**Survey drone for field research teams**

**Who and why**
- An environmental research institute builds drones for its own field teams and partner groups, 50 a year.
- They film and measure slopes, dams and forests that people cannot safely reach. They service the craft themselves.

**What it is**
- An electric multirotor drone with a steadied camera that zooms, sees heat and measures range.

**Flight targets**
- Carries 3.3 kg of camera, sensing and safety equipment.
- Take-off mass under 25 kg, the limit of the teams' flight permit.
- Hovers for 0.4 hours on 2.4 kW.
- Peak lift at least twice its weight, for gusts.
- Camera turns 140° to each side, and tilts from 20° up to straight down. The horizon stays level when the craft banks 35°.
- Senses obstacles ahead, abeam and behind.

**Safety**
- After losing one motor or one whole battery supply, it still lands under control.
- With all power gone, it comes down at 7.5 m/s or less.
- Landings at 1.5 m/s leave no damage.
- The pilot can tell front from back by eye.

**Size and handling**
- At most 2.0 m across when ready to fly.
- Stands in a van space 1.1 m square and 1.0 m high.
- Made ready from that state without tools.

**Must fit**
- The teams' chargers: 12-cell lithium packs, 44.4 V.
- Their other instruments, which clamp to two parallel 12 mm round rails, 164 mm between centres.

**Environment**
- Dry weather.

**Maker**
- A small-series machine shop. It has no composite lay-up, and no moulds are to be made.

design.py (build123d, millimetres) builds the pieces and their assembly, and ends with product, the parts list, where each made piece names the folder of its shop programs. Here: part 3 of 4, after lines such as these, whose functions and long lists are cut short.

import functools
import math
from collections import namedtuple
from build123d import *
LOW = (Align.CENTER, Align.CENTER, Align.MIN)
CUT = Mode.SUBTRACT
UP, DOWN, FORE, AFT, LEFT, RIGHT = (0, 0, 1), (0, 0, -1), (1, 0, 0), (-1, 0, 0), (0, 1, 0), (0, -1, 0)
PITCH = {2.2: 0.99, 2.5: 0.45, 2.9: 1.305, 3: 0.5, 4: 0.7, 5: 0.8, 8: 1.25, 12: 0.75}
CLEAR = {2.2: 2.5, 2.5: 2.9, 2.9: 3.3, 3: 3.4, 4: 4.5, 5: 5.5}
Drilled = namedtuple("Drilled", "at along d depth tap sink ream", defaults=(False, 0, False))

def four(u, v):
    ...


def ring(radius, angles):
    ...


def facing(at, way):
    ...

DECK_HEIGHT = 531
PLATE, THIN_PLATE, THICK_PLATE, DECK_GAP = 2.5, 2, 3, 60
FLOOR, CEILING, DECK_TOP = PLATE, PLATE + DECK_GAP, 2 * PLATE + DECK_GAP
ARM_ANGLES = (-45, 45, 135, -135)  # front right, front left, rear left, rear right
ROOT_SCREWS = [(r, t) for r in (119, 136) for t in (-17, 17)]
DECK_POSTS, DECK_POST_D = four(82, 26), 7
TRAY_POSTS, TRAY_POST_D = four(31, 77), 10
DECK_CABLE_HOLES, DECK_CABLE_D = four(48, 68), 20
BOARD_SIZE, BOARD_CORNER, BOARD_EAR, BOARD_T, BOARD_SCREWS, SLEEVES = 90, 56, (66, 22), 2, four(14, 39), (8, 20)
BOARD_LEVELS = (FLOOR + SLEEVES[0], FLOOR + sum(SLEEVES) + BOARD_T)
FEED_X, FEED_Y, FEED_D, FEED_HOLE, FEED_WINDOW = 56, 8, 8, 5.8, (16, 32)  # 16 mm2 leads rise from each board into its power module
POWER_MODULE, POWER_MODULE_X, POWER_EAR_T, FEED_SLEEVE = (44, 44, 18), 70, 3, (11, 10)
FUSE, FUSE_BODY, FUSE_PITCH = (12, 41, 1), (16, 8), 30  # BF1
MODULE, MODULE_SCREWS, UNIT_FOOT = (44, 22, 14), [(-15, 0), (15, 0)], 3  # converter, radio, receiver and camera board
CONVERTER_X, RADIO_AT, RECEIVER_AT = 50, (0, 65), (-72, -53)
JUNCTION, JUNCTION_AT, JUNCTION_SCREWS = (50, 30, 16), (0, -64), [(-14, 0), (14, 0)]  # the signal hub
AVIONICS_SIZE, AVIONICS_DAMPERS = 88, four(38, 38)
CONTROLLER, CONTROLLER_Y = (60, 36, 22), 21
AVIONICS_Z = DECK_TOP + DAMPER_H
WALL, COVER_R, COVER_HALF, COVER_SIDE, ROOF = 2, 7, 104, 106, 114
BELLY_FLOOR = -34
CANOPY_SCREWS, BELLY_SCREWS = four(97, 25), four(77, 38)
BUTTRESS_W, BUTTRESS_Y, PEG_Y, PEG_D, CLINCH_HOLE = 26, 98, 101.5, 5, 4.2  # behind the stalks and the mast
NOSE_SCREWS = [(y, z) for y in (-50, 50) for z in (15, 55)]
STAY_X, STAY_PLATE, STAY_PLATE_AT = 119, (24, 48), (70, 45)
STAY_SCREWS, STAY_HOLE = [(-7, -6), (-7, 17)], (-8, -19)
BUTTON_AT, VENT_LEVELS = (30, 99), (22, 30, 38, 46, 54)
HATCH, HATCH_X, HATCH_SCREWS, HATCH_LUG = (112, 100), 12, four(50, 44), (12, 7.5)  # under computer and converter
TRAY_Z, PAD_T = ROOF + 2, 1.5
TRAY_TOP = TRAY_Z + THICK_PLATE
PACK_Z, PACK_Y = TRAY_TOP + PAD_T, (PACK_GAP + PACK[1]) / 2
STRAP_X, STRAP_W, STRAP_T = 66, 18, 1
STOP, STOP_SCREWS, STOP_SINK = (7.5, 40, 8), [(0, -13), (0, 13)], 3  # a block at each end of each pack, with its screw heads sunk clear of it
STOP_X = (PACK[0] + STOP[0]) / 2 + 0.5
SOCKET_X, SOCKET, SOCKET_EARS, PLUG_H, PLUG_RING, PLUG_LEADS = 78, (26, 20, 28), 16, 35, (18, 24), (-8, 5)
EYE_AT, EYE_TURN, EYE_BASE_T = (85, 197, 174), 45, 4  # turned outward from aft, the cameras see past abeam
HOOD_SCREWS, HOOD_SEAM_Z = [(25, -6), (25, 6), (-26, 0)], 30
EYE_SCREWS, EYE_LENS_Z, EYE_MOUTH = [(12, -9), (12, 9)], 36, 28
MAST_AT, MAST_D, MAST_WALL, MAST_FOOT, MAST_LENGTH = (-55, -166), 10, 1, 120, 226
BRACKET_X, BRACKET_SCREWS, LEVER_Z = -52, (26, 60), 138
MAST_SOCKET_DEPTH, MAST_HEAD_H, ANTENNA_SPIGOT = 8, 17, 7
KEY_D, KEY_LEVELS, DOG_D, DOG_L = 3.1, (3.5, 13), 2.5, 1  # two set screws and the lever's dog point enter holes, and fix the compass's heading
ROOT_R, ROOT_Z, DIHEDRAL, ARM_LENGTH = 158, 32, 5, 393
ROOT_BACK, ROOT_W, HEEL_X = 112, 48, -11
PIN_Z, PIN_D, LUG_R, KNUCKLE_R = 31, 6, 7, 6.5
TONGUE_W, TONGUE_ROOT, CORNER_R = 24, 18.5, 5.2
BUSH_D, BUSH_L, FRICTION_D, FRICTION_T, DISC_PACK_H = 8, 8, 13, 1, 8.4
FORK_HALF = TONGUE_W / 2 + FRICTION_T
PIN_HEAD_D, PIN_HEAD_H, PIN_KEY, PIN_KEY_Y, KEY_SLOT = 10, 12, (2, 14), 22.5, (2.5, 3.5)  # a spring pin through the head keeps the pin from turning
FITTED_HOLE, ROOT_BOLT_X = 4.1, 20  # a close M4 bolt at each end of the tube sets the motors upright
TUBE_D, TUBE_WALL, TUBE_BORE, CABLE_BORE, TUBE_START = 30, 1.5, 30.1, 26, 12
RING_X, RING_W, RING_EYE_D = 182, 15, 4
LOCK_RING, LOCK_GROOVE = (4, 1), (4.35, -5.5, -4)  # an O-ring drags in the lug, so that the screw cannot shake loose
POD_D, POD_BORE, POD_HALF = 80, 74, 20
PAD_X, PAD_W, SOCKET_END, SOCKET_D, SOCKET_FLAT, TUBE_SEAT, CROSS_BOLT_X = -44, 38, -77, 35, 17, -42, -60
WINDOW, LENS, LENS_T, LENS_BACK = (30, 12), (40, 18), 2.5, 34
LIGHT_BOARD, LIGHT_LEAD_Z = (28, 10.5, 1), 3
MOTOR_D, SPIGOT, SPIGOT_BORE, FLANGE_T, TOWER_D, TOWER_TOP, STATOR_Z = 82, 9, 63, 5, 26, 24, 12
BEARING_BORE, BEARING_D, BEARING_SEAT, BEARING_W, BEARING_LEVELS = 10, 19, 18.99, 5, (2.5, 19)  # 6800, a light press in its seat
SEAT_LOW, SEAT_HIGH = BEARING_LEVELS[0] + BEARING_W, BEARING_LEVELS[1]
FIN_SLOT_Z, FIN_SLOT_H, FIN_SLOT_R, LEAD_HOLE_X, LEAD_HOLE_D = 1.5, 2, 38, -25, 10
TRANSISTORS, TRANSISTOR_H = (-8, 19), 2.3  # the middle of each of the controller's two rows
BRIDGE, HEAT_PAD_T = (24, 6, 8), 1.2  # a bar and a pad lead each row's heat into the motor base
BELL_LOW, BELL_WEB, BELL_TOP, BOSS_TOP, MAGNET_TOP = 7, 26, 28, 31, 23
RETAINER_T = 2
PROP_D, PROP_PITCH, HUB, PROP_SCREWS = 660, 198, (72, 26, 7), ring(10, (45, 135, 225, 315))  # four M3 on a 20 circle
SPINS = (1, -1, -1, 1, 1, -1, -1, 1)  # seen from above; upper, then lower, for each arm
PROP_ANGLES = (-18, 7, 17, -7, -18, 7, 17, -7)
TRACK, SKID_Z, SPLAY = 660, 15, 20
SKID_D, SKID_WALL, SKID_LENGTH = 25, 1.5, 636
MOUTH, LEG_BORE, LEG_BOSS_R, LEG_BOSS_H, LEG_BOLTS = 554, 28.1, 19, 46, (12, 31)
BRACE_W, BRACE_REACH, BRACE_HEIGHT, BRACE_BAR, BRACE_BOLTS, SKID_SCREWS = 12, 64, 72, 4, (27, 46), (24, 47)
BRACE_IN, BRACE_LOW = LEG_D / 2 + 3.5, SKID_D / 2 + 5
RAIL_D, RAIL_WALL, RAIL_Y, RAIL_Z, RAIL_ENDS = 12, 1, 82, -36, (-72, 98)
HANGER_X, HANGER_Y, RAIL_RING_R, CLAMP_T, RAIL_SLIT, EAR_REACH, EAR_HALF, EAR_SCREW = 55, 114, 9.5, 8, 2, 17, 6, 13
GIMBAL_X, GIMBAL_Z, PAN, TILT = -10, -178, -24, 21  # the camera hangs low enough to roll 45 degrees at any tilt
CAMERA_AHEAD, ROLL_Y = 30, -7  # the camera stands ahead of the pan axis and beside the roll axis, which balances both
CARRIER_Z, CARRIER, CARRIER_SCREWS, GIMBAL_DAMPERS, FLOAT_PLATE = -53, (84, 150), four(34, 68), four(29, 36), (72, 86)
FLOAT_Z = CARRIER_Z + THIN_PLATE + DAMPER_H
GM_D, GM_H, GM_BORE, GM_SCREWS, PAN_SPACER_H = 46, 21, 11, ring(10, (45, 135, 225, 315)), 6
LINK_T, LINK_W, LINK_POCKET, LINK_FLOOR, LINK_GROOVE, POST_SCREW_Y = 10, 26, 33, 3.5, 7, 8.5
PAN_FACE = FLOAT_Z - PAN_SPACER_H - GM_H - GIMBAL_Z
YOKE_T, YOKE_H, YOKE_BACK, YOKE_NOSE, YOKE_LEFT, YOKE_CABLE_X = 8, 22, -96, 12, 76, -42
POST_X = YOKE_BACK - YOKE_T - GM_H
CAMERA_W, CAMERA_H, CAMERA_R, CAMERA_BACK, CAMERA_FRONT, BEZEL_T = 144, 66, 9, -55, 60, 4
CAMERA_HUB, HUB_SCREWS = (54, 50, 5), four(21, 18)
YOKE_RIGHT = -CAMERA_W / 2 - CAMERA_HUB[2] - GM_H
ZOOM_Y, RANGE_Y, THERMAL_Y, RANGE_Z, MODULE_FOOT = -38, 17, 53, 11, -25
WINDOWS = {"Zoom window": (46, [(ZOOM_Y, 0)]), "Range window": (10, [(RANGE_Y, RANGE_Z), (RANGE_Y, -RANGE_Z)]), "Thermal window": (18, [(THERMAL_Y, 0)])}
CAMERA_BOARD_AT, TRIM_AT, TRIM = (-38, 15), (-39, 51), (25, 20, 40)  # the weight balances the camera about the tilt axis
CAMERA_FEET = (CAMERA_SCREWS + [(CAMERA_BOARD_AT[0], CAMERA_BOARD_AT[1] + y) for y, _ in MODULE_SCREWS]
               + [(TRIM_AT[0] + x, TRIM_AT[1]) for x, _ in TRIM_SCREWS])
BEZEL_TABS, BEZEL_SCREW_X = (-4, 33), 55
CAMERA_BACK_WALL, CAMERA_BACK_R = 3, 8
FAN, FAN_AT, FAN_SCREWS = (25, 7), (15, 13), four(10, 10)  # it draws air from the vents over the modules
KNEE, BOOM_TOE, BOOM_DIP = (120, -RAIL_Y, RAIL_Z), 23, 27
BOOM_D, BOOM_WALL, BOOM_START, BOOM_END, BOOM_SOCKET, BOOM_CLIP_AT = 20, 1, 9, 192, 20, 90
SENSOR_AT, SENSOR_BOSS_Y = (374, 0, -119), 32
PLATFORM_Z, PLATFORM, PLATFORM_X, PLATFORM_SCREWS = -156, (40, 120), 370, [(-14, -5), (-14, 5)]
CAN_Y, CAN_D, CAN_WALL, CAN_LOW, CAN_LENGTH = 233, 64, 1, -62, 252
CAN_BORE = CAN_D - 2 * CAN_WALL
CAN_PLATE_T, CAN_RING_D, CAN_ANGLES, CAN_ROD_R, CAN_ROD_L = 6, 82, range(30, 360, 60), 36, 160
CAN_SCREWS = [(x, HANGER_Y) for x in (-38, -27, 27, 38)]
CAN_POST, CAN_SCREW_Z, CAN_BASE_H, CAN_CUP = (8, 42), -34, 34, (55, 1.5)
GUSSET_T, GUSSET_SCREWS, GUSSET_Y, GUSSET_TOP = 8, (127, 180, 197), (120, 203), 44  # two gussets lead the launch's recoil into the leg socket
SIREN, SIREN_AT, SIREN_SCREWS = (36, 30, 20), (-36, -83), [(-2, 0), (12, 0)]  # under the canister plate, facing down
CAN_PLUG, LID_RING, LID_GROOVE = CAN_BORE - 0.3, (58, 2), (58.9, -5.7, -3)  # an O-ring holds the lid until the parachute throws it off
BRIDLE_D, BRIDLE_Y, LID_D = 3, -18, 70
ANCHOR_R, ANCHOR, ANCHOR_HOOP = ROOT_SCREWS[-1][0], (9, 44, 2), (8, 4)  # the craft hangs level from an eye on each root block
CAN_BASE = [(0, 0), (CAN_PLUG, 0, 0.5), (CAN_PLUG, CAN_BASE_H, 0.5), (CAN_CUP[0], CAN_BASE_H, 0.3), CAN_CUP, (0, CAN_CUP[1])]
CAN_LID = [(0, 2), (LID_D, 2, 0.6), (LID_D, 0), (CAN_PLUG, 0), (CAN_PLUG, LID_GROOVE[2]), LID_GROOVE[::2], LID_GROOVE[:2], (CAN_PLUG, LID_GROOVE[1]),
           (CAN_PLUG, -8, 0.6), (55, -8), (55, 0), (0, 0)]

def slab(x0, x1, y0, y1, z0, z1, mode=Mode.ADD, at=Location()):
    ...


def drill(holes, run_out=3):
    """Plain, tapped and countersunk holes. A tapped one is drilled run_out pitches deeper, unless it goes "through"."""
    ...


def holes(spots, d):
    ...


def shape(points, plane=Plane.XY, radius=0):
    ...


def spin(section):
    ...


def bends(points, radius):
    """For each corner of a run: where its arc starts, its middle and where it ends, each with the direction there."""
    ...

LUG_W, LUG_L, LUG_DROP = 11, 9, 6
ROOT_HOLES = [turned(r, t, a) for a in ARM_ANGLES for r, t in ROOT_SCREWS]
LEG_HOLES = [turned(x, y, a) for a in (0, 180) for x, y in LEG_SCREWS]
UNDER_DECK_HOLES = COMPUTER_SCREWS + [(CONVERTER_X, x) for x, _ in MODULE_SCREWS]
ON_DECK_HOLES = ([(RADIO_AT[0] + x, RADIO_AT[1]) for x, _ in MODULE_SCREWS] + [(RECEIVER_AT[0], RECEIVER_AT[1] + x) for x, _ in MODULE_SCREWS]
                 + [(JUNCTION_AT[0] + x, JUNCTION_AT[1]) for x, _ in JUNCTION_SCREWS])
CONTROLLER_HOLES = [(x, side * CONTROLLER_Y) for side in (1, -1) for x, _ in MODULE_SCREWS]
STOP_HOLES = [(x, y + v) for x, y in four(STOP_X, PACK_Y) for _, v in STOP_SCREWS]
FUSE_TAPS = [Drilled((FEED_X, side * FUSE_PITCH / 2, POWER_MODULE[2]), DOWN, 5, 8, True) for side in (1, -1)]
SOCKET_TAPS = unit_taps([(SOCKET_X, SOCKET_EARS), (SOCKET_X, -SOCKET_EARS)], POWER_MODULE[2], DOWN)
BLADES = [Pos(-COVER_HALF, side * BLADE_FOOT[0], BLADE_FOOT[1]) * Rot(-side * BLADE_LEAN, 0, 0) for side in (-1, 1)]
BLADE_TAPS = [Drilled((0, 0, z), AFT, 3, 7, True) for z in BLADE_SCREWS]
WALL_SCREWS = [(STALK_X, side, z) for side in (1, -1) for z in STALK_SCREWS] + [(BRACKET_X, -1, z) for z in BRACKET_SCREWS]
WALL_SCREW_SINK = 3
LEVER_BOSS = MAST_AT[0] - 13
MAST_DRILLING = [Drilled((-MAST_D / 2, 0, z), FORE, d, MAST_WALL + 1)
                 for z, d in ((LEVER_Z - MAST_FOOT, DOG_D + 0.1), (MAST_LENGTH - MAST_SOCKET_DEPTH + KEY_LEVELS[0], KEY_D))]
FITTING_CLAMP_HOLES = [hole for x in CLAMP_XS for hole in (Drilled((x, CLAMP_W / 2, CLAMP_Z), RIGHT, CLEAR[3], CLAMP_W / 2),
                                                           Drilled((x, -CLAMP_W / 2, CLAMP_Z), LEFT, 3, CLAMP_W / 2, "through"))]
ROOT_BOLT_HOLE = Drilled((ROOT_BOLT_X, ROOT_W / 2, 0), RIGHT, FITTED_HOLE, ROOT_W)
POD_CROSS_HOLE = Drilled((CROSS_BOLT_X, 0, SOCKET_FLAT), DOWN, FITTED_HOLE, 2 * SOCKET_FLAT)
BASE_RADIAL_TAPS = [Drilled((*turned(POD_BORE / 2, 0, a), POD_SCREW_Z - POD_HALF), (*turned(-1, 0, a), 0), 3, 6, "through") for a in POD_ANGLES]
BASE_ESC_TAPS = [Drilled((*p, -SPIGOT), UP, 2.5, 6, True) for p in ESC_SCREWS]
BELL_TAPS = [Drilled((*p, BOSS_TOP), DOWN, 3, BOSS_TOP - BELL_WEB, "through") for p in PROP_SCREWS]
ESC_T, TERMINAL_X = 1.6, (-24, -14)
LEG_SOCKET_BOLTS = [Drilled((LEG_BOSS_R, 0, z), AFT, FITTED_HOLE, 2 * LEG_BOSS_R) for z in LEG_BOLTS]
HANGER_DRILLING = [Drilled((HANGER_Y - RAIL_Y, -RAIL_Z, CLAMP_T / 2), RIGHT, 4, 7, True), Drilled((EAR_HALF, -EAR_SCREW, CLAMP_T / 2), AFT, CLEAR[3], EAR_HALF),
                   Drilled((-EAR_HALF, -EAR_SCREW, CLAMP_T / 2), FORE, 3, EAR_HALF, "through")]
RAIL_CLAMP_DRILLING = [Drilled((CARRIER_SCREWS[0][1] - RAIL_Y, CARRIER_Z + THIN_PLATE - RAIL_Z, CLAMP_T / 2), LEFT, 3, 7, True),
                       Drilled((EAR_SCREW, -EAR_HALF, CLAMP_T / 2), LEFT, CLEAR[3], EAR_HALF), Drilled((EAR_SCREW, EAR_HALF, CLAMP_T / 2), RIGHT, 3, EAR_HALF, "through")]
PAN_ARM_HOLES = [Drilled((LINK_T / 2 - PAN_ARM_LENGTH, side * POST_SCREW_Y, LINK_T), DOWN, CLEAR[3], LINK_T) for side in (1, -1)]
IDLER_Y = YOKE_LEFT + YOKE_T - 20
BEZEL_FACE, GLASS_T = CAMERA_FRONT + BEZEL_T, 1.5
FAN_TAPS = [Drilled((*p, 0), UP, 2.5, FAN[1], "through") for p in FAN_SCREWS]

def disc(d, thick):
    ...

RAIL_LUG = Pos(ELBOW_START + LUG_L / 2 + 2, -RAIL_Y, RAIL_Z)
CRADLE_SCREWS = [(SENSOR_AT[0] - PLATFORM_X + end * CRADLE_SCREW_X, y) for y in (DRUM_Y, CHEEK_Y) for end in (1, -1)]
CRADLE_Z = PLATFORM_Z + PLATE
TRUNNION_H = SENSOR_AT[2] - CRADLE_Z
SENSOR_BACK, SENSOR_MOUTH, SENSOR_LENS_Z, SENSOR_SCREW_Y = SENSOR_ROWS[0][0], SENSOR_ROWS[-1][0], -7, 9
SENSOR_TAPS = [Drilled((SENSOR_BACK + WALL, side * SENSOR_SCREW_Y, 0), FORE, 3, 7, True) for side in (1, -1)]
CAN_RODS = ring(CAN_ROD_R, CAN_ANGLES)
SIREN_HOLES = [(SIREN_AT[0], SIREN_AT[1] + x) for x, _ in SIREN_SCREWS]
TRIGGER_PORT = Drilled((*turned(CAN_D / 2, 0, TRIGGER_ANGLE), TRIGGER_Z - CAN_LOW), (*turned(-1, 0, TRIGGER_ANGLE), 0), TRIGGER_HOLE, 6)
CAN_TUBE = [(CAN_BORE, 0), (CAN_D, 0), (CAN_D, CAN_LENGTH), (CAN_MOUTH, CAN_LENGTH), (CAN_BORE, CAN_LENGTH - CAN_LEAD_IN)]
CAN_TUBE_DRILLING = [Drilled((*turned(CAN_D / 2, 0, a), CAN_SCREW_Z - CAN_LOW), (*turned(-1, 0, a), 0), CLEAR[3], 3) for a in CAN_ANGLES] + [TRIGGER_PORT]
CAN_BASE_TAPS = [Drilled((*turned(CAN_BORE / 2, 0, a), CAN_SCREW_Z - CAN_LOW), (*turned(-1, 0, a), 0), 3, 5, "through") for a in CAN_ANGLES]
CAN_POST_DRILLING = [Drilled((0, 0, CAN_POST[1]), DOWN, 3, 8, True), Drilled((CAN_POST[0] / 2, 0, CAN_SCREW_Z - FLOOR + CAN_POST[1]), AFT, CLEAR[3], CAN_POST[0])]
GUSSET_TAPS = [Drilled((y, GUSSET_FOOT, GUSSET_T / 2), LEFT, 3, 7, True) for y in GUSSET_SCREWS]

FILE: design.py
def make_anchor():
    hoop, wire_d = ANCHOR_HOOP
    with BuildPart() as anchor:
        with Locations(Rot(0, 90, 0)):
            Torus(hoop, wire_d / 2)
        split(bisect_by=Plane.XY)
        with BuildSketch():
            SlotOverall(ANCHOR[1], ANCHOR[0], rotation=90)
            holes([(0, t) for r, t in ROOT_SCREWS if r == ANCHOR_R], CLEAR[4])
        extrude(amount=ANCHOR[2])
    return anchor.part


def make_canister_ring():
    with BuildPart() as top:
        with BuildSketch():
            Circle(CAN_RING_D / 2)
            Circle(CAN_D / 2 + 0.2, mode=CUT)
            holes(CAN_RODS, 3.2)
        extrude(amount=THIN_PLATE)
    return top.part


def make_canister_tube():
    with BuildPart() as tube:
        spin(CAN_TUBE)
        drill(CAN_TUBE_DRILLING)
    return tube.part


def make_canister_base():
    with BuildPart() as base:
        spin(CAN_BASE)
        drill([*CAN_BASE_TAPS, TRIGGER_PORT])
    return base.part


BRIDLE_HOLE = Drilled((0, BRIDLE_Y, 2), DOWN, 8, 2)


def make_canister_lid():
    with BuildPart() as lid:
        spin(CAN_LID)
        drill([BRIDLE_HOLE])
    return lid.part


def make_canister_post():
    with BuildPart() as post:
        Box(CAN_POST[0], CAN_POST[0], CAN_POST[1], align=LOW)
        drill(CAN_POST_DRILLING)
    return post.part


def make_o_ring(bore, cord):
    with BuildPart() as seal:
        Torus((bore + cord) / 2, cord / 2)
    return seal.part


CAN_ROD = [(0, -10), (3, -10, 0.3), (3, 0), (5.5, 0), (5.5, CAN_ROD_L), (3, CAN_ROD_L), (3, CAN_ROD_L - 8), (0, CAN_ROD_L - 8)]
PARACHUTE = disc(CAN_BORE - 1, CAN_LENGTH - CAN_BASE_H - 8)


# ================================================================ standard parts
@functools.cache
def make_screw(name):
    kind, size = name.split()
    d, length = map(float, size.lstrip("M").split("x"))
    shank = [(0, -length), (0.76 * d, -length), (d, 0.12 * d - length)]
    if kind == "ISO4762":
        wide, top = {2.5: 4.5, 3: 5.5, 4: 7}[d], d
        section = [*shank, (d, 0), (wide, 0), (wide, top, 0.1 * d), (0, top)]
    elif kind == "ISO7380":
        top = 0.55 * d
        section = [*shank, (d, 0), (1.9 * d, 0), (1.9 * d, 0.15 * top), (1.6 * d, 0.55 * top), (0.9 * d, top), (0, top)]
    elif kind == "ISO4026":
        top = 0
        section = [*shank, (d, 0), (0, 0)]
    elif kind == "ISO10642":
        top = 0
        section = [*shank, (d, -0.62 * d), (2.24 * d, 0), (0, 0)]
    else:
        top = 0.83 * d
        section = [(0, -length), (0.2 * d, -length), (d, 0.8 * d - length), (d, 0), (1.9 * d, 0), (1.9 * d, 0.55 * top), (1.25 * d, top), (0, top)]
    with BuildPart() as screw:
        spin(section)
        extrude(shape(ring((0.29 if kind == "ISO4026" else 0.38) * d, range(0, 360, 60)), Plane.XY.offset(top)), 0.4 * d, dir=DOWN, mode=CUT)
    return screw.part


@functools.cache
def make_locknut(d):
    flats, body, height = {3: (5.5, 2.4, 4), 4: (7, 3.2, 5), 5: (8, 4.7, 6.2)}[d]
    with BuildPart() as nut:
        extrude(shape(ring(flats / math.sqrt(3), range(0, 360, 60))), body)
        Cylinder(0.47 * flats, height, align=LOW)
        drill([Drilled((0, 0, 0), UP, d, height)])
    return nut.part


CLINCH_NUT = [(3, -0.9), (CLINCH_HOLE, -0.9), (CLINCH_HOLE, 0), (6.3, 0), (6.3, 1.5), (3, 1.5)]


def insert(d, length=6):
    return [(d, -length), (d + 1, -length), (d + 1, 0), (d, 0)]


def make_spring_pin(d, length):
    """ISO 8752, as it sits in its hole."""
    with BuildPart() as pin:
        spin([(0.6 * d, 0), (d, 0, 0.1 * d), (d, length, 0.1 * d), (0.6 * d, length)])
        slab(0, d, -0.05 * d, 0.05 * d, 0, length, CUT)
    return pin.part


def bearing_ring(bore, d, edge=0.3):
    return [(bore, 0), (d, 0, edge), (d, BEARING_W, edge), (bore, BEARING_W)]


# ================================================================ where everything stands
DECK = Pos(0, 0, DECK_HEIGHT)
OVER, ALONG_X, ALONG_Y = Rot(180, 0, 0), Rot(0, 90, 0), Rot(-90, 0, 0)
ARMS = [DECK * Rot(0, 0, a) * Pos(ROOT_R, 0, ROOT_Z) * Rot(0, -DIHEDRAL, 0) for a in ARM_ANGLES]
PODS = [arm * Pos(ARM_LENGTH, 0, 0) for arm in ARMS]
MOTORS = [pod * turn * Pos(0, 0, POD_HALF) for pod in PODS for turn in (Location(), OVER)]
ROTORS = [motor * Rot(0, 0, angle * (-1) ** k) for k, (motor, angle) in enumerate(zip(MOTORS, PROP_ANGLES))]
PROPS = [rotor * Pos(0, 0, BOSS_TOP + HUB[2] / 2) * (OVER if k % 2 else Location()) for k, rotor in enumerate(ROTORS)]
LEGS = [Rot(0, 0, a) * Pos(0, TRACK / 2, SKID_Z) * Rot(SPLAY, 0, 0) for a in (0, 180)]
BRACES = [leg * Rot(0, 0, a) for leg in LEGS for a in (0, 180)]
LEG_SOCKETS = [leg * Pos(0, 0, MOUTH) for leg in LEGS]
PACKS = [DECK * Pos(0, 0, PACK_Z) * Rot(0, 0, a) * Pos(0, -PACK_Y, 0) for a in (0, 180)]
CHANNELS = [DECK * Rot(0, 0, a) for a in (0, 180)]  # the front one feeds the upper motors, the rear one the lower
POWER_MODULES = [channel_at * Pos(0, 0, DECK_TOP) for channel_at in CHANNELS]
SOCKETS = [module * Pos(SOCKET_X, 0, POWER_MODULE[2]) for module in POWER_MODULES]
HINGES = [arm * Location(Plane((0, 0, -PIN_Z), FORE, LEFT)) for arm in ARMS]
ANCHORS = [DECK * Rot(0, 0, a) * Pos(ANCHOR_R, 0, DECK_TOP) for a in ARM_ANGLES]
EYES = [DECK * Pos(EYE_AT[0], side * EYE_AT[1], EYE_AT[2]) * Rot(0, 0, -side * EYE_TURN) for side in (1, -1)]
MAST = DECK * Pos(*MAST_AT, MAST_FOOT)
MAST_TOP = MAST * Pos(0, 0, MAST_LENGTH - MAST_SOCKET_DEPTH)
STAY_PLATES = [DECK * Location(Plane((STAY_X + (side < 0) * THIN_PLATE, side * STAY_PLATE_AT[0], STAY_PLATE_AT[1]), (0, side, 0), (side, 0, 0))) for side in (1, -1)]
MOUNT = DECK * Pos(GIMBAL_X, 0, 0)
PAN_AXIS = MOUNT * Pos(0, 0, GIMBAL_Z) * Rot(0, 0, PAN)
ROLL_AXIS = PAN_AXIS * Pos(CAMERA_AHEAD, 0, 0)
GIMBAL = ROLL_AXIS * Pos(0, -ROLL_Y, 0)
CAMERA = GIMBAL * Rot(0, TILT, 0)
PAN_ARM = PAN_AXIS * Pos(0, 0, PAN_FACE) * OVER
ROLL_POST = ROLL_AXIS * Location(Plane((POST_X, 0, 0), DOWN, AFT))
HUB_PLACE = CAMERA * Pos(0, YOKE_RIGHT + GM_H, 0) * ALONG_Y
FAN_PLACE = CAMERA * Location(Plane((CAMERA_BACK + CAMERA_BACK_WALL, *FAN_AT), LEFT, FORE))
MOTOR_FEET = [MOUNT * Pos(0, 0, FLOAT_Z - PAN_SPACER_H) * OVER, ROLL_AXIS * Pos(POST_X, 0, 0) * ALONG_X, GIMBAL * Pos(0, YOKE_RIGHT, 0) * ALONG_Y]
BOOMS = [DECK * Pos(KNEE[0], -side * KNEE[1], KNEE[2]) * Rot(0, 0, -side * BOOM_TOE) * Rot(0, BOOM_DIP, 0) for side in (-1, 1)]
SENSOR = DECK * Pos(SENSOR_AT)
CAN = DECK * Pos(0, CAN_Y, 0)
GUSSETS = [DECK * Location(Plane.YZ.offset(x)) for x in (LEG_BOSS_R, -LEG_BOSS_R - GUSSET_T)]


def each(frames, *spots):
    return [frame * spot for frame in frames for spot in spots]


def on(frames, spots, z, way=UP):
    """Upright on a level of each frame; a screw's head then points along way."""
    return each(frames, *[facing((*p, z), way) for p in spots])


def heads(frames, drilling, proud=0):
    """Screws at the mouths of holes, with so much between the head and the mouth."""
    return each(frames, *[facing(Vector(h.at) - Vector(h.along) * proud, -Vector(h.along)) for h in drilling])


def on_rails(xs):
    return [DECK * Location(Plane((x - side * CLAMP_T / 2, side * RAIL_Y, RAIL_Z), (0, side, 0), (side, 0, 0))) for side in (1, -1) for x in xs]


HANGERS = on_rails((-HANGER_X, HANGER_X))
RAIL_CLAMPS = on_rails((GIMBAL_X - CARRIER_SCREWS[0][0], GIMBAL_X + CARRIER_SCREWS[0][0]))
TRANSISTOR_ROWS = each(MOTORS, *[Pos(TRANSISTORS[0], side * TRANSISTORS[1], TRANSISTOR_H - SPIGOT) for side in (1, -1)])
ARM_RINGS = each(ARMS, Pos(RING_X, 0, 0))
BOOM_CLIPS = each(BOOMS, Pos(BOOM_CLIP_AT, 0, 0))
LUGS = ([at * Pos(0, 0, -TUBE_BORE / 2 - LUG_DROP) for at in ARM_RINGS],
        [at * Pos(0, 0, -(BOOM_D + 0.1) / 2 - LUG_DROP) for at in BOOM_CLIPS + each(BOOMS, Pos(BOOM_START + BOOM_SOCKET - LUG_L / 2, 0, 0))],
        [DECK * Pos(RAIL_LUG.position.X, side * RAIL_Y, RAIL_Z - (RAIL_D + 0.1) / 2 - LUG_DROP) for side in (-1, 1)])


def across(frames, offset):
    """Pointing away from each frame along its Y, to the side of the offset."""
    return each(frames, facing((0, offset, 0), (0, offset, 0)))


def outward(lugs, sign):
    return [across([at], sign * (-1) ** (k + 1) * LUG_W / 2)[0] for k, at in enumerate(lugs)]


PLACES = {
    "Lower deck": [DECK], "Upper deck": [DECK * Pos(0, 0, CEILING)], "Root block": ARMS, "Leg socket": LEG_SOCKETS,
    "Lower deck screw": on([DECK], ROOT_HOLES + LEG_HOLES, 0, DOWN),
    "Upper deck screw": on([DECK], [p for p in ROOT_HOLES if math.hypot(*p) < ANCHOR_R] + LEG_HOLES, DECK_TOP),
    "Bridle eye": ANCHORS, "Bridle eye screw": on(ANCHORS, [(0, t) for r, t in ROOT_SCREWS if r == ANCHOR_R], ANCHOR[2]),
    "Deck post": on([DECK], DECK_POSTS, FLOOR), "Tray post": on([DECK], TRAY_POSTS, DECK_TOP),
    "Post screw": on([DECK], DECK_POSTS, 0, DOWN) + on([DECK], TRAY_POSTS, CEILING, DOWN),
    "Low sleeve": on([DECK], BOARD_SCREWS, FLOOR), "High sleeve": on([DECK], BOARD_SCREWS, BOARD_LEVELS[0] + BOARD_T),
    "Power board": [channel_at * Pos(0, 0, z) for channel_at, z in zip(CHANNELS[::-1], BOARD_LEVELS)],
    "Board screw": on([DECK], BOARD_SCREWS, 0, DOWN), "Board nut": on([DECK], BOARD_SCREWS, BOARD_LEVELS[1] + BOARD_T),
    "Power module": POWER_MODULES, "Power module screw": on([DECK], DECK_POSTS, DECK_TOP + POWER_EAR_T),
    "Main fuse": each(POWER_MODULES, Pos(FEED_X, 0, POWER_MODULE[2])), "Fuse screw": heads(POWER_MODULES, FUSE_TAPS, FUSE[2]),
    "Converter 12 V": [DECK * Pos(CONVERTER_X, 0, 0) * Rot(0, 0, 90) * OVER], "Computer": [DECK * OVER],
    "Computer screw": on([DECK], UNDER_DECK_HOLES, -UNIT_FOOT, DOWN), "Lower deck nut": on([DECK], UNDER_DECK_HOLES, FLOOR),
    "Radio": [DECK * Pos(*RADIO_AT, DECK_TOP)], "Receiver": [DECK * Pos(*RECEIVER_AT, DECK_TOP) * Rot(0, 0, 90)], "Signal hub": [DECK * Pos(*JUNCTION_AT, DECK_TOP)],
    "Module screw": on([DECK], ON_DECK_HOLES, DECK_TOP + UNIT_FOOT), "Upper deck nut": on([DECK], ON_DECK_HOLES, CEILING, DOWN),

    "Avionics tray": [DECK * Pos(0, 0, AVIONICS_Z)], "Avionics damper": on([DECK], AVIONICS_DAMPERS, DECK_TOP),
    "Avionics screw": on([DECK], AVIONICS_DAMPERS, CEILING, DOWN) + on([DECK], AVIONICS_DAMPERS, AVIONICS_Z + THIN_PLATE),
    "Flight controller": [DECK * Pos(0, side * CONTROLLER_Y, AVIONICS_Z + THIN_PLATE) for side in (1, -1)],
    "Controller screw": on([DECK], CONTROLLER_HOLES, AVIONICS_Z, DOWN),
    "Canopy": [DECK], "Nose": [DECK], "Belly": [DECK], "Belly nut": on([DECK], BELLY_SCREWS, FLOOR),
    "Canopy insert": on([DECK], CANOPY_SCREWS, FLOOR, DOWN), "Canopy screw": on([DECK], CANOPY_SCREWS, 0, DOWN), "Belly screw": on([DECK], BELLY_SCREWS, -3, DOWN),
    "Belly hatch": [DECK * Pos(HATCH_X, 0, BELLY_FLOOR)], "Hatch insert": on([DECK * Pos(HATCH_X, 0, 0)], HATCH_SCREWS, BELLY_FLOOR + WALL, DOWN),
    "Hatch screw": on([DECK * Pos(HATCH_X, 0, 0)], HATCH_SCREWS, BELLY_FLOOR, DOWN),
    "Nose screw": [DECK * facing((COVER_HALF - WALL, y, z), AFT) for y, z in NOSE_SCREWS],
    "Stay plate": STAY_PLATES,
    "Stay plate screw": [DECK * facing((STAY_X + THIN_PLATE, side * (STAY_PLATE_AT[0] + y), STAY_PLATE_AT[1] + z), FORE) for side in (1, -1) for y, z in STAY_SCREWS],
    "Blade antenna": each([DECK], *BLADES), "Antenna screw": heads(each([DECK], *BLADES), BLADE_TAPS, WALL),
    "Arming button": [DECK * facing((-COVER_HALF, *BUTTON_AT), AFT)], "Button nut": [DECK * facing((WALL - COVER_HALF, *BUTTON_AT), FORE)],
    "Deck grommet": on([DECK], DECK_CABLE_HOLES, 0) + on([DECK], DECK_CABLE_HOLES, CEILING),
    "Left stalk": [DECK], "Right stalk": [DECK], "Mast bracket": [DECK],
    "Wall screw": [DECK * facing((x, side * (BUTTRESS_Y + WALL_SCREW_SINK), z), (0, -side, 0)) for x, side, z in WALL_SCREWS],
    "Red hood": EYES, "Avoid camera": EYES, "Hood screw": on(EYES, HOOD_SCREWS, -EYE_BASE_T, DOWN), "Avoid camera screw": on(EYES, EYE_SCREWS, -EYE_BASE_T, DOWN),
    "Mast": [MAST], "Mast head": [MAST_TOP], "Satellite antenna": [MAST_TOP * Pos(0, 0, MAST_HEAD_H)],
    "Mast key screw": each([MAST_TOP], *[facing((MAST_WALL - MAST_D / 2 - 5, 0, z), AFT) for z in KEY_LEVELS]),
    "Mast insert": [DECK * facing((LEVER_BOSS, MAST_AT[1], LEVER_Z), AFT)],
    "Mast lever": [DECK * Location(Plane((MAST_AT[0] - MAST_D / 2, MAST_AT[1], LEVER_Z), UP, AFT))],
    "Battery tray": [DECK * Pos(0, 0, TRAY_Z)], "Tray screw": on([DECK], TRAY_POSTS, TRAY_TOP),
    "Battery pad": each(PACKS, Pos(0, 0, -PAD_T)), "Battery pack": PACKS, "Battery strap": each(PACKS, Pos(STRAP_X, 0, 0), Pos(-STRAP_X, 0, 0)),
    "Battery socket": SOCKETS, "Battery plug": each(SOCKETS, Pos(0, 0, SOCKET[2])), "Socket screw": heads(POWER_MODULES, SOCKET_TAPS, UNIT_FOOT),
    "Pack stop": on([DECK], four(STOP_X, PACK_Y), TRAY_TOP), "Pack stop screw": on([DECK], STOP_HOLES, TRAY_TOP + STOP[2] - STOP_SINK),

    "Arm fitting": ARMS, "Hinge bush": each(ARMS, *[facing((0, side * TONGUE_W / 2, -PIN_Z), (0, side, 0)) for side in (1, -1)]),
    "Friction washer": each(HINGES, Pos(0, 0, TONGUE_W / 2), Pos(0, 0, -FORK_HALF)), "Hinge pin": each(HINGES, Pos(0, 0, FORK_HALF)),
    "Hinge key": each(HINGES, facing((-PIN_KEY[1] / 2, 0, PIN_KEY_Y), FORE)),
    "Disc spring pack": on(HINGES, [(0, 0)], -ROOT_W / 2, DOWN), "Hinge nut": on(HINGES, [(0, 0)], -ROOT_W / 2 - DISC_PACK_H, DOWN),
    "Root bolt": heads(ARMS, [ROOT_BOLT_HOLE]), "Root nut": across(each(ARMS, Pos(ROOT_BOLT_X, 0, 0)), -ROOT_W / 2),
    "Lock screw": across(each(ARMS, Pos(0, 0, PIN_Z)), ROOT_W / 2), "Lock ring": across(each(ARMS, Pos(0, 0, PIN_Z)), ROOT_W / 2 + sum(LOCK_GROOVE[1:]) / 2),
    "Collar screw": heads(ARMS, FITTING_CLAMP_HOLES[::2]),
    "Arm tube": each(ARMS, Pos(TUBE_START, 0, 0) * ALONG_X), "Arm ring": ARM_RINGS,
    "Ring screw": across(LUGS[0], LUG_W / 2), "Ring nut": across(LUGS[0], -LUG_W / 2),
    "Pod housing": PODS, "Cross bolt": heads(PODS, [POD_CROSS_HOLE]), "Cross nut": on(PODS, [(CROSS_BOLT_X, 0)], -SOCKET_FLAT, DOWN),
    "Red lens": PODS[:2], "Green lens": PODS[2:], "Light board": each(PODS, Location(Plane.YZ.offset(LENS_BACK - LIGHT_BOARD[2]))),
    "Motor base": MOTORS, "Stator": MOTORS, "Lead seal": each(MOTORS, Pos(LEAD_HOLE_X, 0, BEARING_LEVELS[0])),
    "Motor screw": heads(MOTORS, BASE_RADIAL_TAPS, (POD_D - POD_BORE) / 2 - 0.14),
    "Motor bearing outer ring": each(MOTORS, *[Pos(0, 0, z) for z in BEARING_LEVELS]), "Motor bearing inner ring": each(MOTORS, *[Pos(0, 0, z) for z in BEARING_LEVELS]),
    "Motor controller": each(MOTORS, Pos(0, 0, -SPIGOT)), "Motor controller screw": heads(MOTORS, BASE_ESC_TAPS, ESC_T),
    "Heat pad": TRANSISTOR_ROWS, "Heat bridge": each(TRANSISTOR_ROWS, Pos(0, 0, HEAT_PAD_T)),
    "Bell": ROTORS, "Magnet ring": ROTORS, "Motor shaft": ROTORS, "Bearing spacer": each(ROTORS, Pos(0, 0, SEAT_LOW)), "Bell spacer": each(ROTORS, Pos(0, 0, TOWER_TOP)),
    "Retainer": each(ROTORS, Pos(0, 0, BEARING_LEVELS[0] - RETAINER_T)), "Retainer screw": on(ROTORS, [(0, 0)], BEARING_LEVELS[0] - RETAINER_T, DOWN),
    "Propeller CCW": [at for at, way in zip(PROPS, SPINS) if way > 0], "Propeller CW": [at for at, way in zip(PROPS, SPINS) if way < 0],
    "Propeller plate": each(ROTORS, Pos(0, 0, BOSS_TOP + HUB[2])), "Propeller screw": heads(ROTORS, BELL_TAPS, HUB[2] + THICK_PLATE),

    "Leg": LEGS, "Leg plug": LEGS, "Skid": each(LEGS, Location(Plane((-SKID_LENGTH / 2, 0, 0), UP, FORE))), "Skid brace": BRACES,
    "Skid cap": each(BRACES, facing((SKID_LENGTH / 2, 0, 0), FORE)),
    "Skid screw": on(BRACES, [(x, 0) for x in SKID_SCREWS], math.sqrt((SKID_D / 2 - SKID_WALL) ** 2 - 2.75 ** 2), DOWN),
    "Brace bolt": each(LEGS, *[facing((BRACE_IN, 0, z), FORE) for z in BRACE_BOLTS]), "Brace nut": each(LEGS, *[facing((-BRACE_IN, 0, z), AFT) for z in BRACE_BOLTS]),
    "Leg bolt": heads(LEG_SOCKETS[1:], LEG_SOCKET_BOLTS), "Gusset bolt": heads(LEG_SOCKETS[:1], LEG_SOCKET_BOLTS, GUSSET_T),
    "Leg nut": [at * facing((-LEG_BOSS_R - between, 0, z), AFT) for at, between in zip(LEG_SOCKETS, (GUSSET_T, 0)) for z in LEG_BOLTS],

    "Rail": [DECK * Pos(RAIL_ENDS[0], side * RAIL_Y, RAIL_Z) * ALONG_X for side in (1, -1)], "Rail hanger": HANGERS, "Rail clamp": RAIL_CLAMPS,
    "Hanger screw": heads(HANGERS, HANGER_DRILLING[:1], PLATE), "Pinch screw": heads(HANGERS, HANGER_DRILLING[1:2]) + heads(RAIL_CLAMPS, RAIL_CLAMP_DRILLING[1:2]),
    "Carrier plate": [MOUNT * Pos(0, 0, CARRIER_Z)], "Carrier screw": on([MOUNT], CARRIER_SCREWS, CARRIER_Z, DOWN),
    "Gimbal damper": on([MOUNT], GIMBAL_DAMPERS, CARRIER_Z + THIN_PLATE), "Floating plate": [MOUNT * Pos(0, 0, FLOAT_Z)],
    "Damper screw": on([MOUNT], GIMBAL_DAMPERS, CARRIER_Z, DOWN) + on([MOUNT], GIMBAL_DAMPERS, FLOAT_Z + THIN_PLATE),
    "Pan spacer": [MOUNT * Pos(0, 0, FLOAT_Z - PAN_SPACER_H)], "Pan motor screw": on([MOUNT], GM_SCREWS, FLOAT_Z + THIN_PLATE),
    "Gimbal motor stator": MOTOR_FEET,
    "Gimbal motor rotor": [PAN_ARM * Pos(0, 0, -GM_H), MOTOR_FEET[1], HUB_PLACE * Pos(0, 0, -GM_H)],
    "Pan arm": [PAN_ARM], "Roll post": [ROLL_POST], "Link cap": each([PAN_ARM, ROLL_POST], Pos(0, 0, LINK_T)),
    "Link screw": on([PAN_ARM, ROLL_POST], GM_SCREWS, LINK_FLOOR), "Corner screw": on([PAN_ARM], [h.at[:2] for h in PAN_ARM_HOLES], 0, DOWN),
    "Yoke": [GIMBAL], "Yoke screw": each([GIMBAL], *[facing((YOKE_BACK, ROLL_Y + u, v), FORE) for u, v in GM_SCREWS], *[facing((u, YOKE_RIGHT - YOKE_T, v), RIGHT) for u, v in GM_SCREWS]),
    "Idler bearing outer ring": [GIMBAL * Pos(0, YOKE_LEFT + 1.5, 0) * ALONG_Y], "Idler bearing inner ring": [GIMBAL * Pos(0, YOKE_LEFT + 1.5, 0) * ALONG_Y],
    "Cable bush": on([PAN_ARM, ROLL_POST], [(0, 0)], LINK_FLOOR),
    "Long cable bush": (on([MOUNT], [(0, 0)], FLOAT_Z + THIN_PLATE)
                        + each([GIMBAL], facing((YOKE_BACK, ROLL_Y, 0), FORE), *[facing((x, YOKE_RIGHT - YOKE_T, 0), RIGHT) for x in (0, YOKE_CABLE_X)])),
    "Idler pin": [CAMERA * Pos(0, IDLER_Y, 0) * ALONG_Y],
    "Camera shell": [CAMERA], "Camera bezel": [CAMERA], "Camera hub": [HUB_PLACE], "Zoom block": [CAMERA], "Rangefinder": [CAMERA], "Thermal core": [CAMERA],
    "Hub motor screw": on([HUB_PLACE], GM_SCREWS, CAMERA_HUB[2] - 2), "Hub shell screw": on([HUB_PLACE], HUB_SCREWS, 0, DOWN),
    "Camera board": [CAMERA * Pos(*CAMERA_BOARD_AT, MODULE_FOOT) * Rot(0, 0, 90)], "Trim weight": [CAMERA * Pos(*TRIM_AT, MODULE_FOOT)],
    "Camera screw": on([CAMERA], CAMERA_FEET, -CAMERA_H / 2, DOWN),
    "Camera fan": [FAN_PLACE], "Fan screw": heads([FAN_PLACE], FAN_TAPS, CAMERA_BACK_WALL),
    "Bezel screw": [CAMERA * facing((BEZEL_SCREW_X, y, end * CAMERA_H / 2), (0, 0, end)) for end in (1, -1) for y in BEZEL_TABS],
    **{name: [CAMERA * facing((BEZEL_FACE - GLASS_T - 0.7, *p), FORE) for p in spots] for name, (_, spots) in WINDOWS.items()},

    "Right boom elbow": [DECK], "Left boom elbow": [DECK], "Boom joint": [DECK], "Boom tube": each(BOOMS, Pos(BOOM_START, 0, 0) * ALONG_X), "Boom clip": BOOM_CLIPS,
    "Boom screw": outward(LUGS[1] + LUGS[2], 1), "Boom nut": outward(LUGS[1] + LUGS[2], -1),
    "Sensor platform": [DECK * Pos(PLATFORM_X, 0, PLATFORM_Z)], "Platform screw": on([DECK * Pos(PLATFORM_X, 0, 0)], PLATFORM_SCREWS, CRADLE_Z),
    "Sensor drum": [SENSOR * Pos(0, 0, -TRUNNION_H)], "Sensor cheek": [SENSOR * Pos(0, 0, -TRUNNION_H)],
    "Cradle screw": on([DECK * Pos(PLATFORM_X, 0, 0)], CRADLE_SCREWS, PLATFORM_Z, DOWN),
    "Sensor shell": [SENSOR], "Sensor cap": [SENSOR * Pos(SENSOR_MOUTH, 0, 0)], "Boom sensor": [SENSOR], "Sensor screw": heads([SENSOR], SENSOR_TAPS, WALL),
    "Trunnion insert": across([SENSOR], SENSOR_BOSS_Y) + across([SENSOR], -SENSOR_BOSS_Y), "Trunnion screw": across([SENSOR], SENSOR_BOSS_Y + 6) + across([SENSOR], -SENSOR_BOSS_Y - 6),

    "Canister plate": [CAN * Pos(0, 0, FLOOR)], "Canister plate screw": on([DECK], CAN_SCREWS, 0, DOWN),
    "Canister tube": [CAN * Pos(0, 0, CAN_LOW)], "Canister base": [CAN * Pos(0, 0, CAN_LOW)], "Canister lid": [CAN * Pos(0, 0, CAN_LOW + CAN_LENGTH)],
    "Parachute": [CAN * Pos(0, 0, CAN_LOW + CAN_BASE_H)], "Lid ring": [CAN * Pos(0, 0, CAN_LOW + CAN_LENGTH + sum(LID_GROOVE[1:]) / 2)],
    "Parachute trigger": [CAN * Pos(0, 0, CAN_LOW)], "Trigger plug": heads([CAN * Pos(0, 0, CAN_LOW)], [TRIGGER_PORT]),
    "Canister gusset": GUSSETS, "Gusset screw": heads(GUSSETS, GUSSET_TAPS, CAN_PLATE_T),
    "Siren": [CAN * Pos(*SIREN_AT, FLOOR) * Rot(0, 0, 90) * OVER], "Siren screw": on([CAN], SIREN_HOLES, FLOOR + CAN_PLATE_T),
    "Canister post": [CAN * Rot(0, 0, a) * Pos(CAN_ROD_R, 0, FLOOR - CAN_POST[1]) for a in CAN_ANGLES],
    "Canister screw": heads([CAN * Pos(0, 0, CAN_LOW)], CAN_BASE_TAPS, CAN_WALL + CAN_POST[0]),
    "Canister rod": on([CAN], CAN_RODS, FLOOR + CAN_PLATE_T), "Canister ring": [CAN * Pos(0, 0, FLOOR + CAN_PLATE_T + CAN_ROD_L)],
    "Canister ring screw": on([CAN], CAN_RODS, FLOOR + CAN_PLATE_T + CAN_ROD_L + THIN_PLATE),
}

SCREWS = {
    "Lower deck screw": "ISO7380 M4x10", "Upper deck screw": "ISO7380 M4x10", "Post screw": "ISO7380 M3x8", "Board screw": "ISO4762 M3x40",
    "Module screw": "ISO7380 M3x8", "Computer screw": "ISO7380 M3x8", "Avionics screw": "ISO7380 M3x5", "Controller screw": "ISO7380 M3x8",
    "Canopy screw": "ISO7380 M3x8", "Belly screw": "ISO4762 M3x8", "Nose screw": "TAPPING 2.9x9.5", "Stay plate screw": "TAPPING 2.9x9.5",
    "Antenna screw": "ISO7380 M3x8", "Wall screw": "TAPPING 2.9x13", "Hood screw": "TAPPING 2.2x9.5", "Avoid camera screw": "ISO7380 M3x10",
    "Tray screw": "ISO10642 M3x8", "Socket screw": "ISO7380 M3x8", "Collar screw": "ISO4762 M3x14", "Ring screw": "ISO4762 M3x16", "Cross bolt": "ISO7380 M4x40",
    "Motor screw": "ISO10642 M3x8", "Motor controller screw": "ISO4762 M2.5x6", "Retainer screw": "ISO7380 M4x10", "Propeller screw": "ISO7380 M3x14",
    "Skid screw": "ISO4762 M3x6", "Brace bolt": "ISO4762 M3x40", "Leg bolt": "ISO4762 M4x45", "Hanger screw": "ISO7380 M4x8", "Pinch screw": "ISO4762 M3x12",
    "Carrier screw": "ISO7380 M3x8", "Damper screw": "ISO7380 M3x5", "Pan motor screw": "ISO7380 M3x12", "Link screw": "ISO7380 M3x8", "Corner screw": "ISO4762 M3x16",
    "Yoke screw": "ISO7380 M3x12", "Hub motor screw": "ISO7380 M3x8", "Hub shell screw": "TAPPING 2.9x13", "Camera screw": "ISO7380 M3x12",
    "Bezel screw": "TAPPING 2.2x6.5", "Boom screw": "ISO4762 M3x16", "Platform screw": "TAPPING 2.9x9.5", "Cradle screw": "TAPPING 2.9x9.5",
    "Sensor screw": "ISO7380 M3x8", "Trunnion screw": "ISO4762 M4x12", "Canister plate screw": "ISO7380 M4x8", "Canister screw": "ISO7380 M3x14",
    "Canister ring screw": "ISO7380 M3x8", "Bridle eye screw": "ISO7380 M4x12", "Power module screw": "ISO7380 M3x12", "Fuse screw": "ISO7380 M5x8",
    "Hatch screw": "ISO7380 M3x8", "Mast key screw": "ISO4026 M3x5", "Pack stop screw": "ISO4762 M2.5x8", "Root bolt": "ISO4762 M4x55",
    "Gusset bolt": "ISO4762 M4x60", "Gusset screw": "ISO7380 M3x12", "Siren screw": "ISO7380 M3x12", "Fan screw": "ISO7380 M2.5x8",
}
NUTS = {"Board nut": 3, "Hinge nut": 5, "Ring nut": 3, "Cross nut": 4, "Root nut": 4, "Brace nut": 3, "Leg nut": 4, "Boom nut": 3}
MAST_TUBE, RAIL, BOOM_TUBE = (MAST_D, MAST_WALL, MAST_LENGTH, MAST_DRILLING), (RAIL_D, RAIL_WALL, RAIL_ENDS[1] - RAIL_ENDS[0]), (BOOM_D, BOOM_WALL, BOOM_END - BOOM_START)


def copies(name, piece=None):
    if piece is None:
        piece = make_locknut(NUTS[name]) if name in NUTS else make_screw(SCREWS[name])
    return [at * piece for at in PLACES[name]]


# ================================================================ names, ways in, cable runs
def named(name, k=0, of=1):
    """The copies of a piece, or the k-th of so many equal shares of them."""
    count = len(PLACES[name]) // of
    return [f"{name}-{k * count + n + 1}" for n in range(count)]


def all_named(names, k=0, of=1):
    return [copy for name in names for copy in named(name, k, of)]


def point(frame, at=(0, 0, 0)):
    return [round(v, 3) for v in (frame * Pos(at)).position]


def direction(frame, way):
    return [round(v, 5) + 0 for v in (frame * Pos(way)).position - frame.position]


def put(name, k=0, of=1, way=UP, travel=None):
    """Steps that bring in those copies, each along its own axis; a screw comes from as far as it is long."""
    travel = travel or (float(SCREWS[name].rpartition("x")[2]) + 1 if name in SCREWS else 12)
    steps = {}
    for copy in named(name, k, of):
        steps.setdefault(tuple(direction(PLACES[name][int(copy.rpartition("-")[2]) - 1], way)), []).append(copy)
    return [{"put": group, "from": list(source), "travel": travel} for source, group in steps.items()]


def group(name, steps, frame, way, travel):
    return [{"group": name, "steps": steps}, {"put": ["@" + name], "from": direction(frame, way), "travel": travel}]


def joined(first, second, how):
    """Each copy of the first piece with its copy of the second."""
    a, b = named(first), named(second)
    return [[copy, b[k * len(b) // len(a)], how] for k, copy in enumerate(a)]


def cable(d, colour, *stretches):
    """Each stretch is a body, a frame and corners in that frame; the corners are rounded to a little over three diameters."""
    bodies, spots = zip(*[(body, (frame * Pos(p)).position) for body, frame, *corners_at in stretches for p in corners_at])
    through = [(bodies[0], spots[0], spots[1] - spots[0])]
    for body, before, here, after in zip(bodies[1:], spots, spots[1:], spots[2:]):
        if (here - before).get_angle(after - here) < 0.5:
            through.append((body, here, after - here))
        else:
            start, _, end = next(bends((before, here, after), 3.3 * d))
            through += [(body, *start), (body, *end)]
    through.append((bodies[-1], spots[-1], spots[-1] - spots[-2]))
    return {"d": d, "finish": colour, "through": [[body, [round(v, 2) for v in p], [round(v, 4) for v in way.normalized()]] for body, p, way in through]}


def wire(d, colour, *spots):
    return cable(d, colour, ("frame", DECK, *spots))


def pair(d, apart, *spots, body="frame", frame=DECK):
    """A red and a black lead, to either side of a run."""
    return [cable(d, colour, (body, frame * Pos(Vector(apart) * side), *spots)) for side, colour in ((1, RED_LEAD), (-1, BLACK_LEAD))]


def loom(*stretches):
    """The gimbal's 0.75 mm2 supply pair, with its data cable between. Each stretch is a body, a frame, the way they lie apart, and corners."""
    return [cable(2, colour, *[(body, frame * Pos(Vector(apart) * 2.1 * side), *spots) for body, frame, apart, *spots in stretches])
            for side, colour in ((1, RED_LEAD), (0, SIGNAL), (-1, BLACK_LEAD))]


def threads(drilling):
    return [{"male": False, "d": h.d, "pitch": PITCH[h.d], "from": list(h.at), "to": list(Vector(h.at) + Vector(h.along) * h.depth)} for h in drilling]


def male(d, start, end):
    return {"male": True, "d": d, "pitch": PITCH[d], "from": [0, 0, start], "to": [0, 0, end]}


def made(name, material, finish, **more):
    return {name: {"folder": name.lower().replace(" ", "_"), "material": material, "finish": finish, **more}}


def bought(name, sold_as, finish, grams, **more):
    return {name: {"bought": sold_as, "finish": finish, "grams": grams, **more}}


ALU, STRONG_ALU, STAINLESS, HARD_STAINLESS = "aluminium 6061-T6", "aluminium 7075-T6", "stainless steel 303", "stainless steel 420"
BRASS, NYLON, ACETAL = "brass C360", "PA12", "acetal (POM)"
WEAVE, DARK, GREY, WHITE = "#98a4a4 paint", "#48494b paint", "#5c5e60 paint", "#e4e3de paint"
DARK_ANODISED, GREY_ANODISED, BLACK_ANODISED = "#48494b anodised", "#5c5e60 anodised", "#232425 anodised"
RED_LEAD, BLACK_LEAD, SIGNAL = "red rubber", "black rubber", "grey rubber"
ARM_NAMES = ("front right", "front left", "rear left", "rear right")
ROTOR_NAMES = [f"{arm} {level} rotor" for arm in ARM_NAMES for level in ("upper", "lower")]
ARM_PIECES = ("Arm fitting", "Hinge bush", "Collar screw", "Arm tube", "Arm ring", "Ring screw", "Ring nut", "Pod housing", "Cross bolt", "Cross nut",
              "Light board", "Motor base", "Lead seal", "Stator", "Motor screw", "Motor bearing outer ring", "Motor controller", "Motor controller screw",
              "Friction washer", "Root bolt", "Root nut", "Heat bridge", "Heat pad")
ROTOR_PIECES = ("Bell", "Magnet ring", "Motor shaft", "Motor bearing inner ring", "Bearing spacer", "Bell spacer", "Retainer", "Retainer screw", "Propeller plate", "Propeller screw")
LENSES = all_named(("Red lens", "Green lens"))
PROPELLERS = [f"Propeller {'CCW' if way > 0 else 'CW'}-{SPINS[:k + 1].count(way)}" for k, way in enumerate(SPINS)]
LOCK_OUT = 360 * ROOT_W / PITCH[5]


def parked(k):
    """The lock is out, and both propellers stand crosswise so that the neighbours' blades pass each other."""
    return {f"{ARM_NAMES[k]} lock": LOCK_OUT, **{ROTOR_NAMES[n]: 100 - PROP_ANGLES[n] for n in (2 * k, 2 * k + 1)}}


def motor_steps(k):
    motor, of = MOTORS[k], len(MOTORS)
    bearing = lambda n, way: [{"put": all_named(("Motor bearing outer ring", "Motor bearing inner ring"), 2 * k + n, 2 * of), "from": direction(motor, way), "travel": 20}]
    rotor = put("Bell", k, of) + put("Magnet ring", k, of, DOWN, 20) + put("Motor shaft", k, of, UP, 32)
    steps = (put("Motor base", k, of) + put("Lead seal", k, of) + bearing(0, DOWN) + put("Bearing spacer", k, of, UP, 20) + bearing(1, UP)
             + put("Stator", k, of, UP, 20) + put("Bell spacer", k, of) + group(f"rotor {k + 1}", rotor, motor, UP, 30)
             + put("Retainer", k, of, DOWN, 14) + put("Retainer screw", k, of) + put("Heat bridge", k, of, DOWN) + put("Heat pad", k, of, DOWN)
             + put("Motor controller", k, of, DOWN) + put("Motor controller screw", k, of))
    return group(f"motor {k + 1}", steps, motor, UP, 25) + put("Motor screw", k, of)


def arm_steps(k):
    arm, of = ARMS[k], len(ARMS)
    light = [{"put": [LENSES[k]]}] + put("Light board", k, of, DOWN)
    fitting = put("Arm fitting", k, of) + put("Hinge bush", k, of) + put("Friction washer", 2 * k, 2 * of) + put("Friction washer", 2 * k + 1, 2 * of, DOWN)
    steps = (put("Pod housing", k, of) + put("Arm tube", k, of, DOWN, 40) + put("Cross bolt", k, of) + put("Cross nut", k, of)
             + group(f"light {k + 1}", light, arm, FORE, 15) + motor_steps(2 * k) + motor_steps(2 * k + 1)
             + put("Arm ring", k, of, AFT, RING_X) + put("Ring screw", k, of) + put("Ring nut", k, of)
             + group(f"fitting {k + 1}", fitting, arm, AFT, 45) + put("Root bolt", k, of) + put("Root nut", k, of) + put("Collar screw", k, of))
    lock = group(f"lock {k + 1}", put("Lock screw", k, of) + put("Lock ring", k, of, DOWN, 45), arm, LEFT, 49)
    pin = group(f"pin {k + 1}", put("Hinge pin", k, of) + put("Hinge key", k, of, UP, 15), arm, LEFT, 67)
    return group(f"arm {k + 1}", steps, arm, FORE, 20) + pin + put("Disc spring pack", k, of, UP, 18) + put("Hinge nut", k, of) + lock


def leg_steps(k):
    leg = group(f"plugged leg {k + 1}", put("Leg", k, 2) + put("Leg plug", k, 2, DOWN, 55), LEGS[k], UP, 70)
    steps = (put("Skid", k, 2) + put("Skid brace", k, 2) + put("Skid screw", k, 2, UP, 28) + leg + put("Brace bolt", k, 2, UP, 75)
             + put("Brace nut", k, 2, UP, 4.5) + put("Skid cap", k, 2, UP, 45))
    return group(f"leg {k + 1}", steps, LEGS[k], DOWN, 50)


def frame_steps():
    blocks = [{"put": all_named(("Root block", "Leg socket")), "from": UP, "travel": 20}]
    avionics = (put("Avionics tray") + put("Flight controller") + put("Controller screw") + put("Avionics damper", way=DOWN) + put("Avionics screw", 1, 2))
    upper = (put("Upper deck") + put("Upper deck nut") + put("Deck grommet", 1, 2) + put("Tray post") + put("Post screw", 1, 2)
             + group("avionics", avionics, DECK, UP, 20) + put("Avionics screw", 0, 2))
    return (put("Lower deck") + put("Belly nut") + put("Lower deck nut") + put("Deck grommet", 0, 2) + blocks + put("Lower deck screw") + put("Deck post") + put("Post screw", 0, 2)
            + put("Low sleeve") + put("Power board", 0, 2, travel=60) + put("High sleeve") + put("Power board", 1, 2, travel=40) + put("Board screw") + put("Board nut")
            + group("upper deck", upper, DECK, UP, 20) + put("Upper deck screw") + put("Bridle eye") + put("Bridle eye screw")
            + put("Power module", travel=30) + put("Power module screw") + put("Battery socket") + put("Socket screw") + put("Main fuse") + put("Fuse screw")
            + put("Radio") + put("Receiver") + put("Signal hub") + put("Module screw", travel=22)
            + put("Computer") + put("Converter 12 V") + put("Computer screw", travel=26))


def rail_steps():
    steps = group("belly", put("Belly") + put("Hatch insert"), DECK, DOWN, 30) + put("Belly screw", travel=36)
    for k in range(2):
        rail = put("Rail", k, 2)
        for name in ("Rail clamp", "Rail hanger"):
            rail += [{"put": [copy], "from": way, "travel": 80} for copy, way in zip(named(name, k, 2), (AFT, FORE))]
        steps += group(f"rail {k + 1}", rail + put("Pinch screw", k, 4) + put("Pinch screw", k + 2, 4), DECK, DOWN, 20)
    return steps + put("Hanger screw")


def canopy_steps():
    steps = (put("Canopy") + put("Canopy insert") + put("Arming button", travel=25) + put("Button nut", travel=20) + put("Nose", way=FORE) + put("Nose screw")
             + put("Blade antenna", way=AFT) + put("Antenna screw") + put("Stay plate", 0, 2) + put("Stay plate", 1, 2, DOWN) + put("Stay plate screw"))
    for k, (stalk, way) in enumerate((("Left stalk", LEFT), ("Right stalk", RIGHT))):
        eye = put(stalk) + put("Avoid camera", k, 2) + put("Avoid camera screw", k, 2) + put("Red hood", k, 2, UP, 55) + put("Hood screw", k, 2)
        steps += group(stalk.lower(), eye, DECK, way, 20)
    mast = put("Mast bracket") + put("Mast insert") + put("Mast", travel=40) + put("Mast lever") + put("Mast head") + put("Satellite antenna") + put("Mast key screw", travel=11)
    steps += group("mast", mast, DECK, RIGHT, 20) + put("Wall screw", travel=22)
    return group("canopy", steps, DECK, UP, 140) + put("Canopy screw", travel=36)

def gimbal_steps():
    motor = lambda k, way: [{"put": all_named(("Gimbal motor stator", "Gimbal motor rotor"), k, 3), "from": direction(MOTOR_FEET[k], way), "travel": 12}]
    slide_in = lambda *names: [{"put": all_named(names), "from": direction(CAMERA, FORE), "travel": 115}]
    camera = (put("Camera shell") + slide_in("Camera fan") + put("Fan screw") + slide_in("Camera board", "Trim weight") + slide_in("Zoom block", "Rangefinder", "Thermal core") + put("Camera screw")
              + put("Camera bezel", way=FORE) + put("Bezel screw") + [step for name in WINDOWS for step in put(name)])
    tilt = put("Camera hub") + motor(2, DOWN) + put("Hub motor screw") + group("camera", camera, CAMERA, LEFT, 12) + put("Hub shell screw")
    idler = put("Idler pin") + [{"put": all_named(("Idler bearing outer ring", "Idler bearing inner ring")), "from": direction(GIMBAL, LEFT), "travel": 10}]
    yoke = (put("Yoke") + [step for k in (1, 2, 3) for step in put("Long cable bush", k, 4)] + motor(1, DOWN) + put("Yoke screw", 0, 2)
            + group("camera and motor", tilt, GIMBAL, FORE, 90) + put("Yoke screw", 1, 2) + group("idler", idler, GIMBAL, LEFT, 22))
    mount = (put("Floating plate") + put("Long cable bush", 0, 4) + put("Pan spacer", way=DOWN) + motor(0, UP) + put("Pan motor screw") + put("Gimbal damper", way=DOWN) + put("Damper screw", 1, 2)
             + put("Carrier plate", way=DOWN, travel=35) + put("Damper screw", 0, 2))
    arm = put("Pan arm") + put("Roll post", way=FORE) + put("Corner screw") + put("Cable bush")
    steps = (mount + group("pan arm", arm, GIMBAL, DOWN, 12) + put("Link screw", 0, 2) + put("Link cap", 0, 2)
             + group("yoke", yoke, GIMBAL, FORE, 20) + put("Link screw", 1, 2) + put("Link cap", 1, 2))
    return put("Belly hatch", way=DOWN) + put("Hatch screw") + group("gimbal", steps, DECK, DOWN, 30) + put("Carrier screw")


def boom_steps():
    sensor = put("Sensor shell") + put("Trunnion insert") + put("Boom sensor", way=FORE, travel=85) + put("Sensor screw") + put("Sensor cap", way=FORE, travel=16)
    steps = put("Boom joint") + put("Boom tube", way=DOWN, travel=25) + put("Boom clip", way=AFT, travel=BOOM_CLIP_AT + 5)
    steps += [{"put": [elbow], "from": direction(boom, AFT), "travel": 25} for elbow, boom in zip(all_named(("Right boom elbow", "Left boom elbow")), BOOMS)]
    steps += [step for k in range(2) for step in put("Boom screw", k, 3) + put("Boom nut", k, 3)]
    steps += (put("Sensor platform") + put("Platform screw") + put("Sensor drum") + put("Sensor cheek") + put("Cradle screw")
              + group("sensor", sensor, DECK, UP, 45) + put("Trunnion screw", travel=45))
    return group("boom", steps, DECK, FORE, 35) + put("Boom screw", 2, 3) + put("Boom nut", 2, 3)
